# Wishing well planter

**Who and why**
- Garden-centre customers want one ornament that dresses up a potted plant or a bed and is fun to touch.
- The product is a planter in the shape of a small draw well, with a roof and a bucket that winds up and down by a handle.
- From any side it should read as a round well, not as a box.

**Use**
- It goes round a pot up to 280 mm across and 270 mm high and hides it, or round plants rooted in a bed.
- The bucket takes at least 0.4 litre of soil. Soil and plant weigh up to 1 kg.
- Above the pot's rim the bucket travels at least 180 mm, and it stays at whatever height it is left.
- Turning the handle takes 5 N or less, in dry or damp weather.

**Safety and strength**
- An 8 N sideways push on the handle doesn't tip the empty planter.
- A hand resting anywhere on the roof's edge (50 N) neither tips it nor breaks anything.

**Size and mass**
- Up to 950 mm high, on 600 × 500 mm of ground, handle included.
- Up to 4.5 kg empty.

**Environment**
- Outdoors for three seasons without care.
- Rain must drain from both planting places.

**Packing and assembly**
- The tub packs flat. No packed piece or sub-assembly is longer than 450 mm.
- The buyer has a cross-head screwdriver and one spanner.

**Business**
- 5,000 a year.
- Factory cost €16 or less, for a shop price near €45.
- Processes and suppliers are open.

# The design

## What the brief comes down to

The pot sets the tub, and the bucket's travel sets the height. The winch has two opposite duties: it must hold a loaded bucket still, yet turn at 5 N. With 1 kg of soil and plant and 0.25 kg allowed for the bucket, the chain pulls about 12.5 N.

## Decisions

**1. A six-sided tub without a floor.**
- A square tub has fewer parts but reads as a box. A coopered round tub can't pack flat. An octagon needs two more panels, four more stiles and four more corner bolts. The cost aim settles it at six sides.
- Leaving out the floor lets the tub go over a pot or a growing plant, and lets rain out.
- The inner faces are 330 mm apart. The post bolts' ends narrow this to a clear circle of about 314 mm. The rim is 303 mm high and 410 mm across its flats.

**2. Flat panels that bolt into a ring.**
- Each panel has a stile at both ends. Neighbouring stiles meet face to face at the corner, and two M5 bolts cross each joint. The stiles run down to the ground as feet.
- The walls stop 42 mm above the ground, so that they can dry. The pot's foot would show there, so a separate 32 mm strip, the skirt, is nailed under each wall. It stands 4 mm off the ground and leaves 6 mm under the wall, and its top slopes outward to shed rain.
- The walls are 8 mm thick. In the stiles' 18 mm stock they would add about 1.3 kg and break the mass limit.

**3. Walls that can swell.**
- Each wall is two 126 mm boards, glued edge to edge and nailed to the stiles only within 30 mm of the seam.
- Eight points more moisture, at about 0.3 % a point, widen the 252 mm wall by 6 mm, or 3 mm each way. The lower edge has 6 mm of air over the skirt, and the rim's rebate leaves 4 mm above the upper one.

**4. Posts in two lengths.**
- A post runs from 65 to 758 mm above the ground. In one piece it would be 693 mm long, against the 450 mm limit. It is therefore split into 400 and 343 mm pieces with a 50 mm half lap.
- Two bolts in the lap stop it from hinging.
- Two 30° bevels seat each lower post in a corner of the tub. Its bolts sit 7.5 mm off centre, because the joint between the stiles lies on the centre line.

**5. Axle height.**
- Pot (270), travel (180), bucket up to its ears' tops (158) and half the axle (9) add up to 617 mm. The axle is at 639 mm.

**6. A low roof that drops onto the posts.**
- The pitch is 27.5°. A 45° roof of the same span would reach about 935 mm, just inside the limit, but would need four more slats.
- Seven 6 mm slats a side lap like tiles.
- Each gable tie has a tapered housing that wedges onto its post's tapered top. This centres the roof and sets its height. Two screws at each post keep it there.

**7. A friction brake.**
- The chain winds at a radius of 12.4 mm, so the load's torque is 12.5 × 12.4 = 155 N·mm. Journal friction alone gives about 35 N·mm, and the bucket would run down.
- A ratchet would hold it, but adds a wheel and a pawl, and needs a second hand to let the bucket down. The cost aim rules it out.
- Instead a hidden spring pulls the axle's right shoulder against its post with 47 N (7.85 N/mm × 6 mm). With friction of 0.4 on wood and 0.2 on steel, the shoulder gives 47 × 0.4 × 7.9 = 150 N·mm and the spring's end 47 × 0.2 × 7.7 = 72 N·mm. With the journals that is about 255 N·mm.

**8. Crank.**
- Lifting takes 155 + 255 = 410 N·mm. At a radius of 120 mm that is 3.4 N. An 84 mm crank would do when dry, at 4.9 N, but not when damp, at an estimated 6.5 N.
- The arm's end reaches 136 mm from the axle, and the tie's lower edge is only 75 mm above it. The arm therefore runs 4 mm outside the tie. It passes 12 mm below the barge boards.

**9. Journals.**
- 12.7 mm journals run dry in 13.5 mm holes. The 0.8 mm of play is for glaze and swelling.

## Materials and making

- **Structure:** spruce, which the trade sells mixed with fir. It is light, cheap and easily glued. A water-based glaze covers it.
- **Boards, stiles, rim, skirts, slats, barge boards:** planed or moulded strip, sawn to length. This asks for constant sections and straight cuts. Only the boards beside the posts are also routed, for a notch round the bolt.
- **Posts, ties, rafters:** sawn, then routed where there are laps, tapers, housings or level cuts.
- **Axle, grip, bucket bar:** acacia dowel in stock diameters, for wear and strength. The axle's journals are routed as round tenons.
- **Crank arm:** an offcut of post strip with drilled holes.
- **Staves:** sawn and routed with one bevel angle for all eight. The bucket's bottom is routed from spruce, with its edges sloped to match.
- **Hoops:** 0.5 mm galvanised strip, cut flat, bent and painted black.
- **Brake spring:** coiled from 1.6 mm stainless wire.
- **Bought:** M5 bolts and flange nuts, screws, nails, chain, staple, split pin and end washer.

## Order of assembly

At the factory:
1. Glue and nail six panels, each with its rim strip and skirt.
2. Build the roof complete, slats from the eaves upward.
3. Glue the staves round the bucket's bottom, put the bar through the two ears, and fit the hoops.
4. Put the right upper post, spring, washer and end screw on the axle. Glue the screw, so that the spring's drag can't undo it. Staple on the chain.
5. Glue the grip into the crank arm.

By the buyer:
1. Bolt the panels into a ring, then bolt in the lower posts.
2. Bolt on the left upper post, slide in the axle, and bolt on the right upper post.
3. Push on the crank and drive its screw.
4. Lower the roof onto the posts and screw it down.
5. Hang the bucket by its split pin and flatten the pin's legs.

## Check against the brief

- **Reads as round:** a matter of judgement, to be shown to buyers.
- **Pot 280 × 270 mm:** it fits, with 314 mm clear inside and a 303 mm rim. Hiding it is missed at two slits. Without the skirts its foot would show in a 42 mm gap; with them 4 mm stays open at the ground and 6 mm under the wall. The walls are 8 mm thick, so a line of sight that falls by more than 6 in 8 can't pass the upper slit: an eye 1.5 m up sees no pot there from nearer than about 1.9 m. Swelling takes 3 mm of that slit from above and 0.4 mm from below, which leaves 2.6 mm for air. From farther off the pot can show, so this stays open: strips behind the slits must block the view, or the client must agree to them.
- **Bucket 0.4 litre:** met, about 0.5 litre.
- **Travel 180 mm above the pot:** met. The bucket's foot rises to 472 mm, which is 202 mm above a 270 mm pot.
- **Stays where left with 1 kg:** to be tested, since it rests on friction. By calculation the brake and journals hold 255 against 155 N·mm, or against 155 + 25 = 180 N·mm where the arm and grip pull the same way as the load.
- **Handle 5 N, dry or damp:** met dry by calculation, not shown damp. It needs about 3.4 N dry. An 84 mm crank would need an estimated 6.5 N damp; the 120 mm one needs 6.5 × 84 / 120 = 4.6 N, or 4.8 N while the arm and grip rise and add their 25 N·mm. A weaker spring would eat into the holding margin, so I keep this one. The damp figure is an estimate too near the limit to settle it. The torque must be measured on damp wood; above 5 × 120 = 600 N·mm, the arm must be made longer and set further out, clear of the barge boards.
- **8 N push:** met. The planter weighs 37 N and its feet give a 197 mm lever, so it tips at 37 × 197 / 763 = 9.6 N at the handle's highest point.
- **50 N on the roof's edge:** tipping is met. At a roof corner the load is 75 mm outside the feet, 3.8 N·m against 7.3 N·m. Strength is to be tested.
- **Height 950 mm:** met, 840 mm.
- **Ground 600 × 500 mm:** met, 517 × 410 mm.
- **Mass 4.5 kg:** met, about 3.8 kg (7.6 litres of spruce at 0.45 kg/litre, plus dowels and steel).
- **Flat tub, 450 mm pieces:** met. The longest is the axle with its fittings, 408 mm. The roof ships assembled and takes up room in the carton.
- **Tools:** met for the screws and nuts. One 8 mm spanner fits every nut, and a No. 2 cross-head driver fits the M5 bolts, the crank's 4.2 mm screw and the 3.5 mm screws that hold the roof to the posts. M6 bolts would take a No. 3 and 3 mm screws a No. 1. Flattening the split pin with the spanner is to be tested.
- **Drainage:** met, through the open base and an 8 mm hole in the bucket.
- **Three seasons:** to be tested. The spruce has glaze but no preservative. If the feet's end grain rots on damp soil, it must get one.
- **€16 at 5,000 a year:** not costed, and whether the makers can supply that number must be worked out with the cost. Six sides, the friction brake, the low roof and the shared strip sections serve it.

Known weak spots:
- Forcing the crank with the bucket at the top loads the chain heavily. A 42 N push on the grip puts (42 × 120 − 255) / 12.4 = 386 N in the chain. A falling bucket could hurt a hand below, so the bucket's bar is 15 mm thick. It spans 101 mm between the ears, and its pin hole leaves it a section modulus of 238 mm³, so it bends at 386 × 101 / 4 / 238 = 41 N/mm². A 9 mm bar, with 38 mm³, would reach 256 N/mm² and break. Bar, pin and chain must still bear this pull in a test, and the crank's screw and journal the 42 × 120 = 5040 N·mm behind it; the friction of the chain's 3.7 turns on the axle spares the staple.
- Nothing stops the crank at the bottom. Turned further, it winds the chain on the other way. That is unsolved: the buyer's instructions need a warning, since a plain stop on the axle would block it within one turn, and the bucket's travel takes 3.7.

## Next

What is left is to block the slits or get the client's agreement to them, to write the warning about the crank, to cost the planter and its supply, and to run the tests named above on a first sample.

design.py (build123d, millimetres) builds the pieces and their assembly, and ends with product, the parts list, where each made piece names the folder of its shop programs.

FILE: design.py
"""Wishing well planter: a six-sided fir tub, two posts, a slatted roof, and a windlass with a bucket on a chain."""
from math import asin, atan, cos, degrees, radians, sin, tan

from build123d import *


WOOD = "spruce"
DOWEL_WOOD = "acacia"  # axle, grip and bucket bar
GLUE_GAP = 0.1
BOLT_HOLE, NUT_H = 5.5, 5  # M5: ISO 273 medium hole, DIN 6923 flange nut
SCREW_HOLE, SCREW_HEAD, PILOT, SCREW_L = 3.2, 6.2, 2, 25  # for 3 mm wood screws; SCREW_L is the length of the tie screws
TIE_SCREW_D, TIE_SCREW_HOLE, TIE_SCREW_HEAD, TIE_PILOT = 3.5, 3.7, 7.2, 2.3  # driven by the buyer, with the same No. 2 driver as the bolts
AXLE_SCREW_HOLE, AXLE_PILOT, AXLE_SCREW_L = 4.5, 3.2, 25  # for the 4.2 mm screws in the axle
NAIL_PILOT, NAIL_SET = 1.1, 0.6  # near the end of a slat; how far a skew nail is punched under

# Posts; the tapered top wedges into a housing in the gable tie
POST_T, POST_W, POST_X, POST_TOP = 18, 30, 175, 758
POST_FOOT, POST_BEVEL, POST_TAPER = 65, 4, 7  # the two bevels seat a lower post in its corner of the tub
LAP_Z, LAP_L, LAP_BOLTS = 440, 50, (-11, 11)

# Tub; it is sold without a floor, to stand over a pot or in a bed
SIDES, TUB_H, RIM_W, RIM_T = 6, 292, 40, 11
STILE_W, STILE_T = 28, 18
CORNER_BOLTS, BOLT_INSET = (-76, 76), 8  # from the stile's middle; from its outer face
POST_BOLTS, POST_BOLT_Y = (104, 245), 7.5
# A wall is two boards glued edge to edge and nailed only near the seam: it swells down towards its skirt and up into the rim's rebate
BOARD_W, BOARD_T, SEAM_Z = 126, 8, 168
REBATE_W, REBATE_H = BOARD_T + 0.5, 6  # leaves 4 over the wall
SKIRT_Z, SKIRT_W, SKIRT_FALL = 4, 32, 4  # hides the pot's foot; leaves 6 under the wall, and its top slopes outward
WALL_NAILS, WALL_NAIL_Y = (12, 30), 12  # from the seam; from the corner
RIM_NAILS, RIM_NAIL_Y = (-6, -16), 11  # in a stile's top: from its outer face; from the corner
NOTCH_L, NOTCH_DEPTH, NOTCH_R = 40, 18, 5  # behind the stile, where a post bolt passes clear of the wall
BOARD_Z = (SEAM_Z - BOARD_W / 2, SEAM_Z + BOARD_W / 2)
MITRE = 180 / SIDES
COS_M, TAN_M = cos(radians(MITRE)), tan(radians(MITRE))
INNER_CORNER = POST_X + POST_T / 2 + (POST_W / 2 - POST_BEVEL) * TAN_M
WALL_IN = INNER_CORNER * COS_M
BOARD_END = (WALL_IN + BOARD_T) * TAN_M
STILE_JOINT = STILE_W - STILE_T * TAN_M
FOOT_R = INNER_CORNER + BOARD_T / COS_M + STILE_JOINT

# Roof; places on a slope are measured down from the rafters' apex
HEIGHT, PITCH, ROOF_L = 840, 27.5, 392
GABLE_T, RAFTER_W, RAFTER_L, RAFTER_FOOT = 12, 25, 210, 712
BARGE_W, BARGE_L, BARGE_RISE, BARGE_NAILS = 30, 220, 16, (45, 165)
SLAT_T, SLAT_W, EAVE_W, SLAT_STEP = 6, 36, 42, 30
SLATS, SLAT_NAIL, RIDGE_NAIL = 5, 10, 26  # SLATS: between the eave slat and the ridge slat
TIE_Z, TIE_W, TIE_SCREWS, TIE_SINK = 734, 40, (-8, 8), 1
HOUSING, TIE_TIP = 6, 2  # depth of the post in the tie's back; height of the tie's blunt tips
RAFTER_SCREW, RAFTER_SCREW_L = 135, 40
COS_P, SIN_P, TAN_P = cos(radians(PITCH)), sin(radians(PITCH)), tan(radians(PITCH))
APEX_Z = HEIGHT - BARGE_RISE / COS_P
GABLE_X = (ROOF_L - GABLE_T) / 2
TIE_T, TIE_FOOT = GABLE_T + HOUSING, TIE_Z - TIE_W / 2
TIE_L = 2 * (APEX_Z - RAFTER_W / COS_P - TIE_Z) / TAN_P  # at half height
SLAT_TILT = degrees(asin(SLAT_T / SLAT_STEP))
RIDGE_S = RAFTER_L - EAVE_W - SLAT_STEP * (cos(radians(SLAT_TILT)) + SLATS)  # where a whole top slat would begin
RIDGE_CUT = -RIDGE_S * COS_P / cos(radians(PITCH - SLAT_TILT))  # what is ripped off it

# Windlass; a spring on the right journal draws the axle's shoulder against the post, so that the bucket stays where it is left
AXLE_Z, DRUM_D, DRUM_L, BEARING_D, CRANK_BORE, EDGE = 639, 18, 328, 13.5, 13, 0.5
CRANK_L, CRANK_R, CRANK_ANGLE = 150, 120, 38
CRANK_X = -209
GRIP_D, GRIP_L = 9, 80
SPRING_WIRE, SPRING_D, SPRING_COILS, SPRING_FREE, SPRING_L = 1.6, 17, 2, 15.5, 9.5
WASHER_D, WASHER_HOLE, WASHER_T, END_PLAY = 20, 5.3, 1.2, 1  # the end washer runs outside the post and covers the spring
SEAT_D, SEAT_DEPTH = SPRING_D + 1, SPRING_L - END_PLAY  # seat of the spring in the right post
JOURNAL_D = CRANK_BORE - 0.3  # slips into the crank once both are glazed
SHOULDERS = (POST_X - POST_T / 2 - DRUM_L, POST_X - POST_T / 2)
AXLE_ENDS = (CRANK_X - POST_T / 2, POST_X + POST_T / 2 + END_PLAY)
SPRING_X = AXLE_ENDS[1] - SPRING_L

# Chain; on the drum each link spans LINK_TURN and lies LINK_SHIFT beside the one before
WIRE, LINK_P, LINK_W, LINK_STEP = 1.2, 9.7, 6.4, 9.5
LINK_TURN, LINK_SHIFT, WOUND_LINKS, HANGING_LINKS, CHAIN_X = 45, 0.8, 10, 22, -4
STAPLE_CROWN, STAPLE_LEG, STAPLE_T, STAPLE_W = 10.6, 12, 0.72, 1.25  # type 140; one leg passes through the first link
PIN_HOLE, PIN_D, PIN_L, PIN_EYE, PIN_EYE_H = 2.5, 2.2, 25, 4.4, 5  # ISO 1234 split pin: a closed eye, clinched under the bucket's bar
WIND_R = LINK_STEP / 2 / sin(radians(LINK_TURN / 2))
LIFT_PER_DEGREE = LINK_STEP / LINK_TURN
CHAIN_END = AXLE_Z - HANGING_LINKS * LINK_STEP - (LINK_P - LINK_STEP) / 2
BAR_TOP = CHAIN_END - (PIN_EYE_H - PIN_D / 2 - 0.2)

# Bucket; staves are counted anticlockwise from the front
STAVES, TAPER, BUCKET_R, BUCKET_YAW = 8, 5.5, 46.5, -9  # BUCKET_R: to the flats, at the foot
STAVE_T, STAVE_L, EAR_L, EARS = 9, 100, 158, (2, 6)
BAR_D, BAR_L, BAR_Z = 15, 170, 137
BOTTOM_Z, BOTTOM_T, DRAIN_D = 6, 10, 8
HOOP_W, HOOP_T, HOOP_BEND, HOOP_SCREW_L = 11, 0.5, 0.5, 6.5
UPPER_HOOP, LOWER_HOOP = (69, (0, 3, 4)), (27, (1, 3, 4, 7))  # place up the stave; staves that take a screw
SEAM_AFTER, SEAM_GAP = 3, 2  # the hoops' seam, at the back
COS_T, SIN_T, TAN_T = cos(radians(TAPER)), sin(radians(TAPER)), tan(radians(TAPER))
TAN_S = tan(radians(180 / STAVES))
STAVE_BEVEL = degrees(atan(TAN_S * COS_T))
BUCKET_Z = BAR_TOP - BAR_D / 2 - BAR_Z

UP, DOWN = (Align.CENTER, Align.CENTER, Align.MIN), (Align.CENTER, Align.CENTER, Align.MAX)
ALONG_X, AGAINST_X = Rot(0, 90, 0), Rot(0, -90, 0)
STAVE_PLACES = [Rot(0, 0, k * 360 / STAVES) * Plane((0, -BUCKET_R, 0), (0, -SIN_T, COS_T), (0, COS_T, SIN_T)).location for k in range(STAVES)]


def drill(holes):
    """Drills the piece in hand; a hole is (mouth, direction, diameter, depth, countersink)."""
    for at, along, d, depth, countersink in holes:
        with Locations(Plane(at, z_dir=along)):
            Cylinder(d / 2, 2 * depth, mode=Mode.SUBTRACT)
            if countersink:
                Cone(countersink / 2, 0, countersink / 2, align=UP, mode=Mode.SUBTRACT)
            with Locations((0, 0, depth)):
                Cone(d / 2, 0, d / 2 / tan(radians(59)), align=UP, mode=Mode.SUBTRACT)


# ---- Tub

STILE_SECTION = [(0, 0), (0, STILE_T), (-STILE_W, STILE_T), (-STILE_JOINT, 0)]


def stile_holes(post=0):
    """post: 1 if it carries the right post, -1 for the left post, whose stile stands the other way up."""
    holes = [((-BOLT_INSET, STILE_T, z), (0, -1, 0), BOLT_HOLE, STILE_T, 0) for z in CORNER_BOLTS]
    return holes + [((0, POST_BOLT_Y, post * (z - TUB_H / 2)), (-1, 0, 0), BOLT_HOLE, STILE_W, 0) for z in POST_BOLTS if post]


def make_stile(post=0):
    with BuildPart() as stile:
        with BuildSketch():
            Polygon(*STILE_SECTION, align=None)
        extrude(amount=TUB_H / 2, both=True)
        drill(stile_holes(post))
    return stile.part


def mitred(outline):
    """One side of the hexagon, from its section: x outward from the wall's inner face, y along the wall."""
    with BuildPart() as side:
        with BuildSketch(Plane.XZ):
            Polygon(*outline, align=None)
        extrude(amount=WALL_IN, both=True)
        for end in (-1, 1):
            split(bisect_by=Plane((-WALL_IN, 0, 0), z_dir=(TAN_M, end, 0)))
    return side.part


BOARD_SECTION = [(0, -BOARD_W / 2), (BOARD_T, -BOARD_W / 2), (BOARD_T, BOARD_W / 2), (0, BOARD_W / 2)]
RIM_SECTION = [(0, REBATE_H), (REBATE_W, REBATE_H), (REBATE_W, 0), (RIM_W, 0), (RIM_W, RIM_T), (0, RIM_T)]
SKIRT_SECTION = [(0, 0), (BOARD_T, 0), (BOARD_T, SKIRT_W - SKIRT_FALL), (0, SKIRT_W)]


def make_wall_board():
    return mitred(BOARD_SECTION)


def make_post_board():
    with BuildPart() as board:
        add(make_wall_board())
        with BuildSketch(Plane.YZ), Locations((-BOARD_END, 0)):
            RectangleRounded(2 * NOTCH_DEPTH, NOTCH_L, NOTCH_R)
        extrude(amount=BOARD_T, mode=Mode.SUBTRACT)
    return board.part


def make_rim_strip():
    return mitred(RIM_SECTION)


def make_skirt():
    return mitred(SKIRT_SECTION)


# ---- Posts, with the origin in the middle of the lap

LOWER_POST_ENDS, UPPER_POST_ENDS = (POST_FOOT - LAP_Z, LAP_L / 2), (-LAP_L / 2, POST_TOP - LAP_Z)
BEVEL_END = TUB_H + RIM_T - LAP_Z
TIE_PILOT_DEPTH = SCREW_L + TIE_SINK - GABLE_T


def taper_half(z):
    """Half the width of a post's top, and of its housing, z above the tie's lower edge."""
    return POST_W / 2 - z * tan(radians(POST_TAPER))


def lapped_post(ends, side):
    """A length of post with one side (-1 or 1) of its lap cut away."""
    with BuildPart() as post:
        with BuildSketch(Plane.XY.offset(ends[0])):
            Rectangle(POST_T, POST_W)
        extrude(amount=ends[1] - ends[0])
        with Locations((side * POST_T / 4, 0, 0)):
            Box(POST_T / 2, POST_W, LAP_L, mode=Mode.SUBTRACT)
        with Locations(*[Pos(0, 0, z) * ALONG_X for z in LAP_BOLTS]):
            Hole(BOLT_HOLE / 2)
    return post.part


def make_lower_post(side):
    """side: -1 left, 1 right. The bevels stop at the top of the rim, and run out as the cutter's cone."""
    face, depth = side * POST_T / 2, POST_BEVEL * TAN_M
    with BuildPart() as post:
        add(lapped_post(LOWER_POST_ENDS, 1))
        for y in (-POST_W / 2, POST_W / 2):
            with BuildSketch(Plane.XY.offset(BEVEL_END)):
                Polygon((face, y - POST_BEVEL), (face, y + POST_BEVEL), (face - side * depth, y), align=None)
            extrude(amount=BEVEL_END - LOWER_POST_ENDS[0], dir=(0, 0, -1), mode=Mode.SUBTRACT)
            with Locations(Plane((face, y, BEVEL_END), z_dir=(-side, 0, 0))):
                Cone(POST_BEVEL, 0, depth, align=UP, mode=Mode.SUBTRACT)
        with Locations(*[Pos(0, POST_BOLT_Y, z - LAP_Z) * ALONG_X for z in POST_BOLTS]):
            Hole(BOLT_HOLE / 2)
    return post.part


def tie_pilots(side):
    return [((side * POST_T / 2, 0, TIE_Z + z - LAP_Z), (-side, 0, 0), TIE_PILOT, TIE_PILOT_DEPTH, 0) for z in TIE_SCREWS]


def make_upper_post(side):
    """side: -1 left, 1 right."""
    with BuildPart() as post:
        add(lapped_post(UPPER_POST_ENDS, -1))
        for y in (-1, 1):
            split(bisect_by=Plane((0, y * POST_W / 2, TIE_FOOT - LAP_Z), z_dir=(0, y, tan(radians(POST_TAPER)))), keep=Keep.BOTTOM)
        with Locations(Pos(POST_T / 2, 0, AXLE_Z - LAP_Z) * ALONG_X):
            Hole(BEARING_D / 2)
            if side == 1:
                Hole(SEAT_D / 2, SEAT_DEPTH)
        drill(tie_pilots(side))
    return post.part


# ---- Roof: x along the ridge, y down the slope, z out of it

RAFTER_OUTLINE = [(0, 0), (RAFTER_W * TAN_P, -RAFTER_W), ((APEX_Z - RAFTER_FOOT - RAFTER_W * COS_P) / SIN_P, -RAFTER_W),
                  (RAFTER_L, (RAFTER_FOOT - APEX_Z + RAFTER_L * SIN_P) / COS_P), (RAFTER_L, 0)]
RAFTER_HOLES = [((0, RAFTER_SCREW, 0), (0, 0, -1), SCREW_HOLE, RAFTER_W, SCREW_HEAD)]
TIE_END = TIE_L / 2 + (TIE_W / 2 - TIE_TIP) / TAN_P
TIE_HOLES = [((GABLE_T / 2, 0, z), (-1, 0, 0), TIE_SCREW_HOLE, GABLE_T, TIE_SCREW_HEAD + 2 * TIE_SINK) for z in TIE_SCREWS] + [
    ((0, y * (RAFTER_SCREW * COS_P - RAFTER_W * SIN_P), APEX_Z - TIE_Z - RAFTER_SCREW * SIN_P - RAFTER_W * COS_P),
     (0, -y * SIN_P, -COS_P), PILOT, RAFTER_SCREW_L - RAFTER_W + 1, 0) for y in (-1, 1)]
RIDGE_SECTION = [(RIDGE_CUT, 0), (SLAT_W, 0), (SLAT_W, SLAT_T), (RIDGE_CUT - SLAT_T * tan(radians(PITCH - SLAT_TILT)), SLAT_T)]


def plank(outline, length, holes=()):
    with BuildPart() as board:
        with BuildSketch(Plane.YZ):
            Polygon(*outline, align=None)
        extrude(amount=length / 2, both=True)
        drill(holes)
    return board.part


def make_rafter():
    return plank(RAFTER_OUTLINE, GABLE_T, RAFTER_HOLES)


def make_gable_tie():
    """Its face is flush with the rafters; its back stands proud of them and houses the post."""
    with BuildPart() as tie:
        with BuildSketch(Plane.YZ.offset(GABLE_T / 2)):
            Trapezoid(TIE_L + TIE_W / TAN_P, TIE_W, PITCH)
            Rectangle(2 * TIE_END, TIE_W, mode=Mode.INTERSECT)
        extrude(amount=-TIE_T)
        with BuildSketch(Plane.YZ.offset(-GABLE_T / 2)):
            Trapezoid(POST_W, TIE_W, 90 - POST_TAPER)
        extrude(amount=-HOUSING, mode=Mode.SUBTRACT)
        drill(TIE_HOLES)
    return tie.part


def make_barge_board():
    return plank([(0, 0), (BARGE_W * TAN_P, -BARGE_W), (BARGE_L, -BARGE_W), (BARGE_L, 0)], SLAT_T)


def slat_holes(y=SLAT_NAIL):
    return [((x, y, SLAT_T), (0, 0, -1), NAIL_PILOT, SLAT_T, 0) for x in (-GABLE_X, GABLE_X)]


def make_slat(width=SLAT_W):
    return plank([(0, 0), (width, 0), (width, SLAT_T), (0, SLAT_T)], ROOF_L, slat_holes())


def make_ridge_slat():
    return plank(RIDGE_SECTION, ROOF_L, slat_holes(RIDGE_NAIL))


# ---- Windlass, with the origin on the axle; the crank points to -y

CRANK_HOLES = [((-POST_T / 2, 0, 0), (1, 0, 0), CRANK_BORE, POST_T, 0), ((-POST_T / 2, -CRANK_R, 0), (1, 0, 0), GRIP_D + GLUE_GAP, POST_T, 0),
               ((0, 0, POST_W / 2), (0, 0, -1), AXLE_SCREW_HOLE, AXLE_SCREW_L + 1, 0)]
AXLE_HOLES = [((CRANK_X, 0, JOURNAL_D / 2), (0, 0, -1), AXLE_PILOT, JOURNAL_D, 0), ((AXLE_ENDS[1], 0, 0), (-1, 0, 0), AXLE_PILOT, AXLE_SCREW_L, 0)]
BAR_HOLES = [((0, 0, BAR_D / 2), (0, 0, -1), PIN_HOLE, BAR_D, 0)]


def make_axle():
    with BuildPart() as axle:
        with BuildSketch():
            for (x0, x1), d in ((AXLE_ENDS, JOURNAL_D), (SHOULDERS, DRUM_D)):
                with Locations((x0, 0)):
                    Rectangle(x1 - x0, d / 2, align=Align.MIN)
        revolve(axis=Axis.X)
        ends = axle.edges().filter_by(GeomType.CIRCLE).sort_by(Axis.X)
        chamfer([ends[0], ends[-1]], EDGE)
        drill(AXLE_HOLES)
    return axle.part


def make_crank_arm():
    with BuildPart() as arm:
        with Locations((0, -CRANK_R / 2, 0)):
            Box(POST_T, CRANK_L, POST_W)
        drill(CRANK_HOLES)
    return arm.part


def make_grip():
    with BuildPart() as grip:
        Cylinder(GRIP_D / 2, GRIP_L, align=UP)
    return grip.part


# ---- Bucket; a stave lies on its outer face, x from its foot up

STAVE_EDGES = [Plane((0, y * TAN_S * BUCKET_R, 0), z_dir=(-TAN_S * SIN_T, y, TAN_S * COS_T)) for y in (-1, 1)]
STAVE_HOLES = [((x, 0, 0), (0, 0, 1), PILOT, HOOP_SCREW_L, 0) for x, _ in (UPPER_HOOP, LOWER_HOOP)]
EAR_HOLES = [((BAR_Z / COS_T, 0, 0), (-SIN_T, 0, COS_T), BAR_D + GLUE_GAP, 2 * STAVE_T, 0)]
BOTTOM_R = BUCKET_R - STAVE_T / COS_T + BOTTOM_Z * TAN_T - GLUE_GAP  # to the flats of the underside


def stave_width(length):
    return 2 * TAN_S * (BUCKET_R + length * SIN_T)


def make_stave(length=STAVE_L, holes=STAVE_HOLES):
    with BuildPart() as stave:
        Box(length, stave_width(length), STAVE_T, align=(Align.MIN, Align.CENTER, Align.MIN))
        for edge in STAVE_EDGES:
            split(bisect_by=edge, keep=Keep.BOTTOM)
        drill(holes)
    return stave.part


def make_ear_stave():
    return make_stave(EAR_L, EAR_HOLES)


def make_bucket_bottom():
    with BuildPart() as bottom:
        with BuildSketch():
            RegularPolygon(BOTTOM_R, STAVES, major_radius=False, rotation=180 / STAVES)
        extrude(amount=BOTTOM_T, taper=-TAPER)
        Hole(DRAIN_D / 2)
    return bottom.part


def make_bucket_bar():
    with BuildPart() as bar:
        Cylinder(BAR_D / 2, BAR_L, rotation=(0, 90, 0))
        drill(BAR_HOLES)
    return bar.part


def make_hoop(place, screws):
    """A strip bent round the staves, in the bucket's coordinates."""
    foot = (place - HOOP_W / 2) * COS_T
    with BuildPart() as hoop:
        for t, mode in ((HOOP_T, Mode.ADD), (0, Mode.SUBTRACT)):
            with BuildPart(mode=mode) as cone:
                with BuildSketch():
                    RegularPolygon(BUCKET_R + t / COS_T, STAVES, major_radius=False, rotation=180 / STAVES)
                extrude(amount=STAVE_L, taper=-TAPER)
                fillet(cone.edges().group_by(Axis.Z)[1], HOOP_BEND + t)
        split(bisect_by=Plane.XY.offset(foot))
        split(bisect_by=Plane.XY.offset(foot + HOOP_W * COS_T), keep=Keep.BOTTOM)
        with Locations(Rot(0, 0, (SEAM_AFTER + 0.5) * 360 / STAVES)):
            Box(SEAM_GAP, 2 * BUCKET_R, STAVE_L, align=(Align.CENTER, Align.MAX, Align.MIN), mode=Mode.SUBTRACT)
        with Locations(*[STAVE_PLACES[k] * Pos(place, 0, 0) for k in screws]):
            Hole(SCREW_HOLE / 2, STAVE_T)
    return hoop.part


# ---- Bought parts

def recess(top, width):
    """The cross recess in a screw's head."""
    with Locations((0, 0, top)):
        for turn in (0, 90):
            Wedge(width, width / 2, width / 6, width / 3, 0, 2 * width / 3, width / 6, rotation=(-90, turn, 0),
                  align=(Align.CENTER, Align.MIN, Align.CENTER), mode=Mode.SUBTRACT)

def make_pan_screw(d, length, head, height, point=0):
    with BuildPart() as screw:
        Cylinder(head / 2, height, align=UP)
        fillet(screw.edges().sort_by(Axis.Z)[-1], 0.6 * height)
        recess(height, 0.55 * head)
        Cylinder(d / 2, length - point, align=DOWN)
        if point:
            with Locations((0, 0, -length)):
                Cone(d / 10, d / 2, point, align=UP)
    return screw.part


def make_wood_screw(length, d=3):
    with BuildPart() as screw:
        with BuildSketch(Plane.XZ):
            Polygon((0, 0), (0, -length), (d / 30, -length), (d / 2, 1.2 * d - length), (d / 2, -d / 2), (d, 0), align=None)
        revolve()
        recess(0, d)
    return screw.part


def make_nut():
    with BuildPart() as nut:
        with BuildSketch():
            RegularPolygon(4, 6, major_radius=False)
        extrude(amount=NUT_H)
        Cone(3.8 + 1.7 * NUT_H, 3.8, NUT_H, align=UP, mode=Mode.INTERSECT)
        with BuildSketch(Plane.XZ):
            Polygon((0, 0), (5.9, 0), (5.9, 1), (3.9, 1.8), (0, 1.8), align=None)
        revolve()
        Hole(2.5)
    return nut.part


def make_ring(outside, bore, height):
    with BuildPart() as ring:
        Cylinder(outside / 2, height, align=UP)
        Hole(bore / 2)
    return ring.part


def make_brad(d, length):
    with BuildPart() as brad:
        with BuildSketch(Plane.XZ):
            Polygon((0, 0), (0, -length), (d / 2, 1.6 * d - length), (d / 2, -1.1 * d), (0.75 * d, -d / 2), (0.75 * d, 0), align=None)
        revolve()
    return brad.part


def make_staple():
    with BuildPart() as staple:
        with Locations((0, 0, STAPLE_T)):
            Box(STAPLE_CROWN, STAPLE_W, STAPLE_LEG, align=DOWN)
        Box(STAPLE_CROWN - 2 * STAPLE_T, STAPLE_W, STAPLE_LEG, align=DOWN, mode=Mode.SUBTRACT)
    return staple.part

def make_split_pin():
    middle = PIN_EYE_H - PIN_EYE / 2
    with BuildPart() as pin:
        with BuildSketch(Plane.XY.offset(middle)), Locations(((PIN_EYE - PIN_D) / 2, 0)):
            Circle(PIN_D / 2)
            Rectangle(PIN_D, PIN_D, align=(Align.MIN, Align.CENTER), mode=Mode.INTERSECT)
        revolve(axis=Axis((0, 0, middle), (0, 1, 0)))
        with Locations((0, 0, -BAR_D)):
            Cylinder(PIN_D / 2 - 0.01, BAR_D + 0.7 * PIN_D, align=UP)
            Box(2 * (PIN_L - BAR_D), PIN_D, PIN_D / 2, align=DOWN)
    return pin.part


def link_places():
    """Links from the staple on: round the drum, then plumb down from its front, twisting until the last stands across the bucket's bar."""
    joints = [Vector(CHAIN_X + k * LINK_SHIFT, 0, 0) + Vector(0, -WIND_R, 0).rotate(Axis.X, -k * LINK_TURN) for k in range(WOUND_LINKS, 0, -1)]
    joints += [Vector(CHAIN_X, -WIND_R, -k * LINK_STEP) for k in range(HANGING_LINKS + 1)]
    twist = (BUCKET_YAW - 45) / (HANGING_LINKS - 1)
    return [Plane((a + b) / 2, x_dir=(a - b).cross(Vector(1, 0, 0)), z_dir=a - b).location * Rot(0, 0, 90 * (k % 2) - 45 + twist * max(k - WOUND_LINKS, 0))
            for k, (a, b) in enumerate(zip(joints, joints[1:]))]


def make_chain(places):
    with BuildSketch(Plane.XZ) as loop:
        SlotOverall(LINK_P + WIRE, LINK_W - WIRE, rotation=90)
    path = loop.sketch.wire()
    with BuildPart() as link:
        with BuildSketch(Plane(path @ 0, z_dir=path % 0)):
            Circle(WIRE / 2)
        sweep(path=path)
    return Part([place * link.part.solid() for place in places])


if __name__ == "__main__":
    stile, board, post_board, rim, skirt = make_stile(), make_wall_board(), make_post_board(), make_rim_strip(), make_skirt()
    rafter, tie, barge = make_rafter(), make_gable_tie(), make_barge_board()
    slat, eave_slat, ridge_slat = make_slat(), make_slat(EAVE_W), make_ridge_slat()
    stave, ear = make_stave(), make_ear_stave()
    corner_bolt, post_bolt, splice_bolt = (make_pan_screw(5, length, 9.5, 3.7) for length in (45, 60, 25))
    nut, axle_screw = make_nut(), make_pan_screw(4.2, AXLE_SCREW_L, 8, 3.5, 3.4)
    screw, long_screw, hoop_screw = make_wood_screw(SCREW_L, TIE_SCREW_D), make_wood_screw(RAFTER_SCREW_L), make_pan_screw(2.9, HOOP_SCREW_L, 5.5, 2.4, 2.3)
    brad, short_brad = make_brad(1.4, 25), make_brad(1, 15)

    # Tub: panel k runs from corner k to the next; panels 0 and 2 carry the posts, and come last in the lists
    panels = (1, 3, 4, 5, 0, 2)
    corners = [Rot(0, 0, k * 360 / SIDES) for k in range(SIDES)]
    halves = [half for k in panels for half in (corners[k] * Pos(0, 0, TUB_H / 2), corners[(k + 1) % SIDES] * Pos(0, 0, TUB_H / 2) * Rot(180, 0, 0))]
    stiles = [half * Pos(FOOT_R, 0, 0) for half in halves]
    walls = [corners[k] * Rot(0, 0, MITRE) * Pos(WALL_IN, 0, 0) for k in panels]
    boards = [wall * Pos(0, 0, z) for wall in walls for z in BOARD_Z]
    wall_nails = [Pos(0, 0, SEAM_Z + way * dz - TUB_H / 2) * half * Pos(INNER_CORNER - WALL_NAIL_Y * TAN_M + NAIL_SET, WALL_NAIL_Y, 0) * AGAINST_X
                  for half in halves for way in (-1, 1) for dz in WALL_NAILS]
    skirt_nails = [Pos(0, 0, SKIRT_Z + SKIRT_W / 2 - TUB_H / 2) * half * Pos(INNER_CORNER - WALL_NAIL_Y * TAN_M + NAIL_SET, WALL_NAIL_Y, 0) * AGAINST_X
                   for half in halves]
    rim_nails = [Pos(*(place * Pos(x, RIM_NAIL_Y, 0)).position) * Pos(0, 0, TUB_H / 2 + RIM_T) for place in stiles for x in RIM_NAILS]

    # Bolts: each has the place of its head's seat, and a grip
    corner_bolts = [corner * Pos(FOOT_R - BOLT_INSET, -STILE_T, TUB_H / 2 + z) * Rot(90, 0, 0) for corner in corners for z in CORNER_BOLTS]
    post_bolts = [Pos(side * FOOT_R, POST_BOLT_Y, z) * Rot(0, side * 90, 0) for side in (-1, 1) for z in POST_BOLTS]
    splice_bolts = [Pos(side * (POST_X + POST_T / 2), 0, LAP_Z + z) * Rot(0, side * 90, 0) for side in (-1, 1) for z in LAP_BOLTS]
    grips = ((corner_bolts, 2 * STILE_T), (post_bolts, FOOT_R - POST_X + POST_T / 2), (splice_bolts, POST_T))
    nuts = [place * Pos(0, 0, -grip) * Rot(180, 0, 0) for bolts, grip in grips for place in bolts]

    # Roof
    sides = (Rot(0, 0, 180), Rot(0, 0, 0))
    slopes = [side * Pos(0, 0, APEX_Z) * Rot(-PITCH, 0, 0) for side in sides]
    rafter_ends = [(slopes[0], 1), (slopes[1], -1), (slopes[0], -1), (slopes[1], 1)]  # left gable, then right
    ties = [side * Pos(GABLE_X, 0, TIE_Z) for side in sides]
    eaves = [slope * Pos(0, RAFTER_L - EAVE_W, 0) for slope in slopes]
    rows = [slope * Pos(0, RIDGE_S + k * SLAT_STEP, 0) * Rot(SLAT_TILT, 0, 0) for k in range(SLATS, -1, -1) for slope in slopes]
    slat_nails = [row * Pos(x, RIDGE_NAIL if row in rows[-2:] else SLAT_NAIL, SLAT_T) for row in eaves + rows for x in (-GABLE_X, GABLE_X)]
    barge_nails = [slope * Pos(x * (ROOF_L / 2 + SLAT_T), y, (BARGE_RISE - BARGE_W) / 2) * Rot(0, x * 90, 0) for slope, x in rafter_ends for y in BARGE_NAILS]

    # Windlass, chain and bucket
    axle = Pos(0, 0, AXLE_Z)
    crank = axle * Rot(-CRANK_ANGLE, 0, 0)
    links = link_places()
    anchor = axle * Rot(90 - (WOUND_LINKS - 0.5) * LINK_TURN, 0, 0)
    staple = anchor * Pos(links[0].position.X + (STAPLE_CROWN - STAPLE_T) / 2, 0, DRUM_D / 2 + WIRE + 0.05)
    bucket = Pos(CHAIN_X, -WIND_R, BUCKET_Z) * Rot(0, 0, BUCKET_YAW)
    staves = [bucket * place for place in STAVE_PLACES]
    hoop_screws = [staves[k] * Pos(x, 0, -HOOP_T) * Rot(180, 0, 0) for x, screws in (UPPER_HOOP, LOWER_HOOP) for k in screws]
    bottom_nails = [place * Pos(BOTTOM_Z + BOTTOM_T / 2, 0, 0) * Rot(180, 0, 0) for place in staves]

    assembly = Compound(children=[
        *[place * stile for place in stiles[:8] + stiles[9:11]],  # Stile
        stiles[8] * make_stile(1),  # Right post stile-1
        stiles[11] * make_stile(-1),  # Left post stile-1
        *[place * board for place in boards[:8]],  # Wall board
        *[place * post_board for place in boards[8:10] + [place * Rot(180, 0, 0) for place in boards[10:]]],  # Post board
        *[wall * Pos(0, 0, TUB_H) * rim for wall in walls],  # Rim strip
        *[wall * Pos(0, 0, SKIRT_Z) * skirt for wall in walls],  # Skirt
        Pos(-POST_X, 0, LAP_Z) * make_lower_post(-1),  # Left lower post-1
        Pos(POST_X, 0, LAP_Z) * make_lower_post(1),  # Right lower post-1
        Pos(-POST_X, 0, LAP_Z) * make_upper_post(-1),  # Left upper post-1
        Pos(POST_X, 0, LAP_Z) * make_upper_post(1),  # Right upper post-1
        *[place * tie for place in ties],  # Gable tie
        *[slope * Pos(x * GABLE_X, 0, 0) * rafter for slope, x in rafter_ends],  # Rafter
        *[place * eave_slat for place in eaves],  # Eave slat
        *[place * slat for place in rows[:-2]],  # Slat
        *[place * ridge_slat for place in rows[-2:]],  # Ridge slat
        *[slope * Pos(x * (ROOF_L + SLAT_T) / 2, -BARGE_RISE * TAN_P, BARGE_RISE) * barge for slope, x in rafter_ends],  # Barge board
        crank * make_axle(),  # Axle-1
        crank * Pos(CRANK_X, 0, 0) * make_crank_arm(),  # Crank arm-1
        crank * Pos(CRANK_X + POST_T / 2, -CRANK_R, 0) * AGAINST_X * make_grip(),  # Grip-1
        axle * Pos(SPRING_X, 0, 0) * ALONG_X * make_ring(SPRING_D, SPRING_D - 2 * SPRING_WIRE, SPRING_L),  # Brake spring-1
        axle * Pos(AXLE_ENDS[1], 0, 0) * ALONG_X * make_ring(WASHER_D, WASHER_HOLE, WASHER_T),  # End washer-1
        axle * Pos(AXLE_ENDS[1] + WASHER_T, 0, 0) * ALONG_X * axle_screw,  # End screw-1
        axle * make_chain(links[:WOUND_LINKS]),  # Wound chain-1
        axle * make_chain(links[WOUND_LINKS:]),  # Hanging chain-1
        staple * make_staple(),  # Staple-1
        *[place * stave for k, place in enumerate(staves) if k not in EARS],  # Stave
        *[staves[k] * ear for k in EARS],  # Ear stave
        bucket * Pos(0, 0, BOTTOM_Z) * make_bucket_bottom(),  # Bucket bottom-1
        bucket * Pos(0, 0, BAR_Z) * make_bucket_bar(),  # Bucket bar-1
        bucket * make_hoop(*UPPER_HOOP),  # Upper hoop-1
        bucket * make_hoop(*LOWER_HOOP),  # Lower hoop-1
        bucket * Pos(0, 0, BAR_Z + BAR_D / 2) * make_split_pin(),  # Split pin-1
        *[place * hoop_screw for place in hoop_screws],  # Hoop screw
        *[place * corner_bolt for place in corner_bolts],  # Corner bolt
        *[place * post_bolt for place in post_bolts],  # Post bolt
        *[place * splice_bolt for place in splice_bolts],  # Splice bolt
        *[place * nut for place in nuts],  # Nut
        *[place * Pos(GABLE_T / 2 - TIE_SINK, 0, z) * ALONG_X * screw for place in ties for z in TIE_SCREWS],  # Tie screw
        crank * Pos(CRANK_X, 0, POST_W / 2) * axle_screw,  # Crank screw-1
        *[slope * Pos(x * GABLE_X, RAFTER_SCREW, 0) * long_screw for slope, x in rafter_ends],  # Rafter screw
        *[place * brad for place in wall_nails],  # Wall nail
        *[place * brad for place in skirt_nails],  # Skirt nail
        *[place * brad for place in rim_nails],  # Rim nail
        *[place * brad for place in slat_nails],  # Slat nail
        *[place * short_brad for place in bottom_nails],  # Bottom nail
        *[place * short_brad for place in barge_nails],  # Barge nail
    ])

    def n(piece, *numbers):
        return [f"{piece}-{k}" for k in numbers]

    def run(piece, count, block=0):
        """The block-th run of so many copies."""
        return n(piece, *range(block * count + 1, (block + 1) * count + 1))

    def put(copies, way, travel):
        """way: a direction, or a place whose z axis gives it."""
        return {"put": copies, "from": list(way.z_axis.direction if isinstance(way, Location) else way), "travel": travel}

    def each(copies, places, travel):
        return [put([copy], place, travel) for copy, place in zip(copies, places)]

    bolt_names = run("Corner bolt", len(corner_bolts)) + run("Post bolt", len(post_bolts)) + run("Splice bolt", len(splice_bolts))

    def bolted(names):
        """Each bolt, then its nut."""
        return [step for k in map(bolt_names.index, names) for step in (put([bolt_names[k]], nuts[k] * Rot(180, 0, 0), 65), put(n("Nut", k + 1), nuts[k], 12))]

    TOP, BELOW, LEFT, RIGHT = (0, 0, 1), (0, 0, -1), (-1, 0, 0), (1, 0, 0)
    panel_stiles = [run("Stile", 2, i) for i in range(4)] + [["Right post stile-1", "Stile-9"], ["Stile-10", "Left post stile-1"]]
    panel_boards = [run("Wall board", 2, i) for i in range(4)] + [run("Post board", 2, i) for i in range(2)]
    slat_names = run("Eave slat", 2) + run("Slat", 2 * SLATS) + run("Ridge slat", 2)
    plain_staves, ears = iter(run("Stave", STAVES - 2)), iter(run("Ear stave", 2))
    stave_names = [next(ears if k in EARS else plain_staves) for k in range(STAVES)]

    panel_groups = [{"group": f"panel {i}", "steps": [
        {"put": panel_stiles[i]}, *each(panel_boards[i], [wall * AGAINST_X] * 2, 30),
        *[put(run("Wall nail", 4, k), wall_nails[4 * k], 30) for k in (2 * i, 2 * i + 1)],
        put(n("Skirt", i + 1), wall * AGAINST_X, 30), *[put(n("Skirt nail", k + 1), skirt_nails[k], 30) for k in (2 * i, 2 * i + 1)],
        put(n("Rim strip", i + 1), TOP, 20), put(run("Rim nail", 4, i), TOP, 30)]} for i, wall in enumerate(walls)]
    roof_group = {"group": "roof", "steps": [
        {"put": run("Gable tie", 2)}, *each(run("Rafter", 4), [TOP] * 4, 60),
        *each(run("Rafter screw", 4), [slope for slope, _ in rafter_ends], 45),
        *[step for k, row in enumerate(eaves + rows) for step in (put([slat_names[k]], row, 30), put(run("Slat nail", 2, k), row, 30))],
        *[step for k in range(4) for step in (put(n("Barge board", k + 1), barge_nails[2 * k], 20), put(run("Barge nail", 2, k), barge_nails[2 * k], 20))]]}
    bucket_group = {"group": "bucket", "steps": [
        {"put": ["Bucket bottom-1"]}, *each(stave_names, bottom_nails, 30), *each(run("Bottom nail", STAVES), bottom_nails, 30),
        put(["Bucket bar-1"], bucket * ALONG_X, BAR_L), put(["Upper hoop-1"], BELOW, STAVE_L), put(["Lower hoop-1"], BELOW, STAVE_L),
        *each(run("Hoop screw", len(hoop_screws)), hoop_screws, 12)]}
    axle_group = {"group": "axle", "steps": [
        {"put": ["Axle-1"]}, *each(["Right upper post-1", "Brake spring-1", "End washer-1", "End screw-1"], [RIGHT] * 4, 40),
        {"put": ["Wound chain-1", "Hanging chain-1"], "in_place": "wound"},
        put(["Staple-1"], staple, 15)]}  # the first link is stapled before the rest is wound on
    crank_group = {"group": "crank", "steps": [{"put": ["Crank arm-1"]}, put(["Grip-1"], LEFT, 25)]}

    wooden = ["Stile", "Right post stile", "Left post stile", "Wall board", "Post board", "Rim strip", "Skirt", "Left lower post", "Right lower post",
              "Left upper post", "Right upper post", "Gable tie", "Rafter", "Eave slat", "Slat", "Ridge slat", "Barge board",
              "Crank arm", "Stave", "Ear stave", "Bucket bottom"]
    standard = {"Corner bolt": "ISO7045 M5x45", "Post bolt": "ISO7045 M5x60", "Splice bolt": "ISO7045 M5x25", "Tie screw": "WOOD 3.5x25",
                "Crank screw": "TAPPING 4.2x25", "Rafter screw": "WOOD 3x40", "Hoop screw": "TAPPING 2.9x6.5", "End screw": "TAPPING 4.2x25"}
    leaves = [CHAIN_X, -WIND_R, AXLE_Z]
    lift = AXLE_Z - DRUM_D / 2 - BUCKET_Z - EAR_L * COS_T - STAVE_T * SIN_T
    drop = (WOUND_LINKS - 0.5) * LINK_STEP  # until the staple comes to the front

    def made(name, material, finish):
        return {"folder": name.lower().replace(" ", "_"), "material": material, "finish": finish}

    def plated(name, grams, **more):
        return {"bought": name, "material": "mild steel", "finish": "zinc steel", "grams": grams, **more}

    product = {
        "name": "Wishing well garden planter",
        "yearly": 5000,
        "pieces": {
            # The glaze stands with each piece, but what is glued is dipped after gluing
            **{name: made(name, WOOD, "#c46c38 stained spruce") for name in wooden},
            **{name: made(name, DOWEL_WOOD, "#c46c38 stained acacia") for name in ("Axle", "Grip", "Bucket bar")},
            **{name: made(name, "galvanised steel DX51D", "black paint") for name in ("Upper hoop", "Lower hoop")},
            "Brake spring": made("Brake spring", "stainless steel 304", "stainless steel"),
            **{name: {"bought": size, "finish": "zinc steel"} for name, size in standard.items()},
            **{f"{name} nail": plated("nail 1.4 x 25, lost head 2.1, galvanised steel", 0.3) for name in ("Wall", "Skirt", "Rim", "Slat")},
            **{f"{name} nail": plated("nail 1 x 15, lost head 1.5, galvanised steel", 0.09) for name in ("Barge", "Bottom")},
            "Nut": plated("flange nut M5, smooth, class 8, zinc plated, DIN 6923", 2, material="steel, class 8",
                          threads=[{"male": False, "d": 5, "pitch": 0.8, "from": [0, 0, 0], "to": [0, 0, NUT_H]}]),
            "End washer": plated("large or penny washer M5, 20 x 1.2, zinc steel", 2.75),
            "Staple": plated("staple 140/12, crown 10.6 x leg 12, flat wire", 0.23),
            # One chain of 32 links, listed as its 10 on the axle and its 22 that hang
            "Wound chain": plated("link chain 1.2 x 9.7, 32 links, zinc-plated", 2.4),
            "Hanging chain": plated("link chain 1.2 x 9.7, 32 links, zinc-plated", 5.2),
            "Split pin": plated("opened split pin ISO1234 2.5 x 25, in 15 mm pin, zinc-plated steel", 0.9, set=True),
        },
        "bodies": {
            "frame": ["Left lower post-1"],
            "windlass": ["Axle-1", "Crank arm-1", "Grip-1", "Crank screw-1", "End washer-1", "End screw-1", "Staple-1", "Wound chain-1"],
            "bucket": stave_names + run("Bottom nail", STAVES) + run("Hoop screw", len(hoop_screws))
            + ["Bucket bottom-1", "Bucket bar-1", "Upper hoop-1", "Lower hoop-1", "Split pin-1"],
        },
        "joins": [
            *[[*pair, "glue"] for pair in panel_boards],
            *[[f"Rim strip-{i + 1}", other, "glue"] for i in range(SIDES) for other in panel_stiles[i]],
            *[[f"Rafter-{k + 1}", other, "glue"] for k in range(4) for other in (f"Gable tie-{k // 2 + 1}", f"Barge board-{k + 1}")],
            ["Ridge slat-1", "Ridge slat-2", "glue"], ["Grip-1", "Crank arm-1", "glue"], ["Hanging chain-1", "Split pin-1", "linked"],
            ["End screw-1", "Axle-1", "glue"],  # driven into wet glue, so that the spring's drag can't undo it
            *[[name, other, "glue"] for k, name in enumerate(stave_names) for other in (stave_names[k - 1], "Bucket bottom-1")],
            *[["Bucket bar-1", name, "glue"] for name in run("Ear stave", 2)],
        ],
        "joints": [
            # Nothing stops the crank at the low end: turned further, it winds the chain on the other way
            {"name": "crank", "type": "hinge", "on": "frame", "moves": "windlass", "at": [0, 0, AXLE_Z], "axis": [-1, 0, 0],
             "range": [-drop / LIFT_PER_DEGREE, lift / LIFT_PER_DEGREE], "holds_by": ["Axle-1", "Right upper post-1"]},
            # The bucket can also swing and twist, and it moves along the axle by a link's width each turn
            {"name": "hoist", "type": "cord", "on": "frame", "moves": "bucket", "at": leaves, "axis": [0, 0, -1], "range": [-lift, drop]},
        ],
        "stops": [{"joint": "crank", "at": lift / LIFT_PER_DEGREE, "between": ["Ear stave-1", "Axle-1"]}],
        "couples": [{"follows": "hoist", "drive": "crank", "ratio": -LIFT_PER_DEGREE, "drum": "Wound chain-1"}],
        "cables": [{"d": 0.4, "finish": "zinc steel", "through": [["frame", leaves, BELOW], ["bucket", [CHAIN_X, -WIND_R, CHAIN_END], BELOW]]}],
        # The hanging run is steel links, limp like a cord, and hangs from the axle and not from the frame
        "slings": [["Hanging chain-1", "frame", "bucket"]],
        "springs": [{"copy": "Brake spring-1", "from": ["frame", [SPRING_X, 0, AXLE_Z]], "to": ["windlass", [AXLE_ENDS[1], 0, AXLE_Z]]}],
        "order": [
            *panel_groups, {"put": ["@panel 0"]},
            *[put([f"@panel {i}"], walls[i] * ALONG_X, 60) for i in (5, 1, 2, 3, 4)],
            *bolted(run("Corner bolt", len(corner_bolts))),
            put(["Left lower post-1"], RIGHT, 30), put(["Right lower post-1"], LEFT, 30), *bolted(run("Post bolt", len(post_bolts))),
            put(["Left upper post-1"], RIGHT, 30), *bolted(run("Splice bolt", 2)),
            axle_group, put(["@axle"], RIGHT, 70), *bolted(run("Splice bolt", 2, 1)),
            crank_group, put(["@crank"], LEFT, 25), put(["Crank screw-1"], crank, 30),
            roof_group, put(["@roof"], TOP, 80), put(run("Tie screw", 2), LEFT, 30), put(run("Tie screw", 2, 1), RIGHT, 30),
            bucket_group, put(["@bucket"], BELOW, 20), put(["Split pin-1"], TOP, PIN_L),  # the pin is first hung in the last link
        ],
        "show": [{"move": {"crank": 720}, "seconds": 2.5}, {"move": {"crank": -225}, "seconds": 2.5}, {"move": {"crank": 0}, "seconds": 1}],
        "carries": [{"on": ["Bucket bottom-1"], "newtons": 10}],
        "spec": {"size": [None, 400, HEIGHT], "grams": 3800, "use": "outdoor",
                 "work": [{"drive": "crank", "by": "hand", "out": "hoist", "travel": 260, "newtons": 10}]},
    }
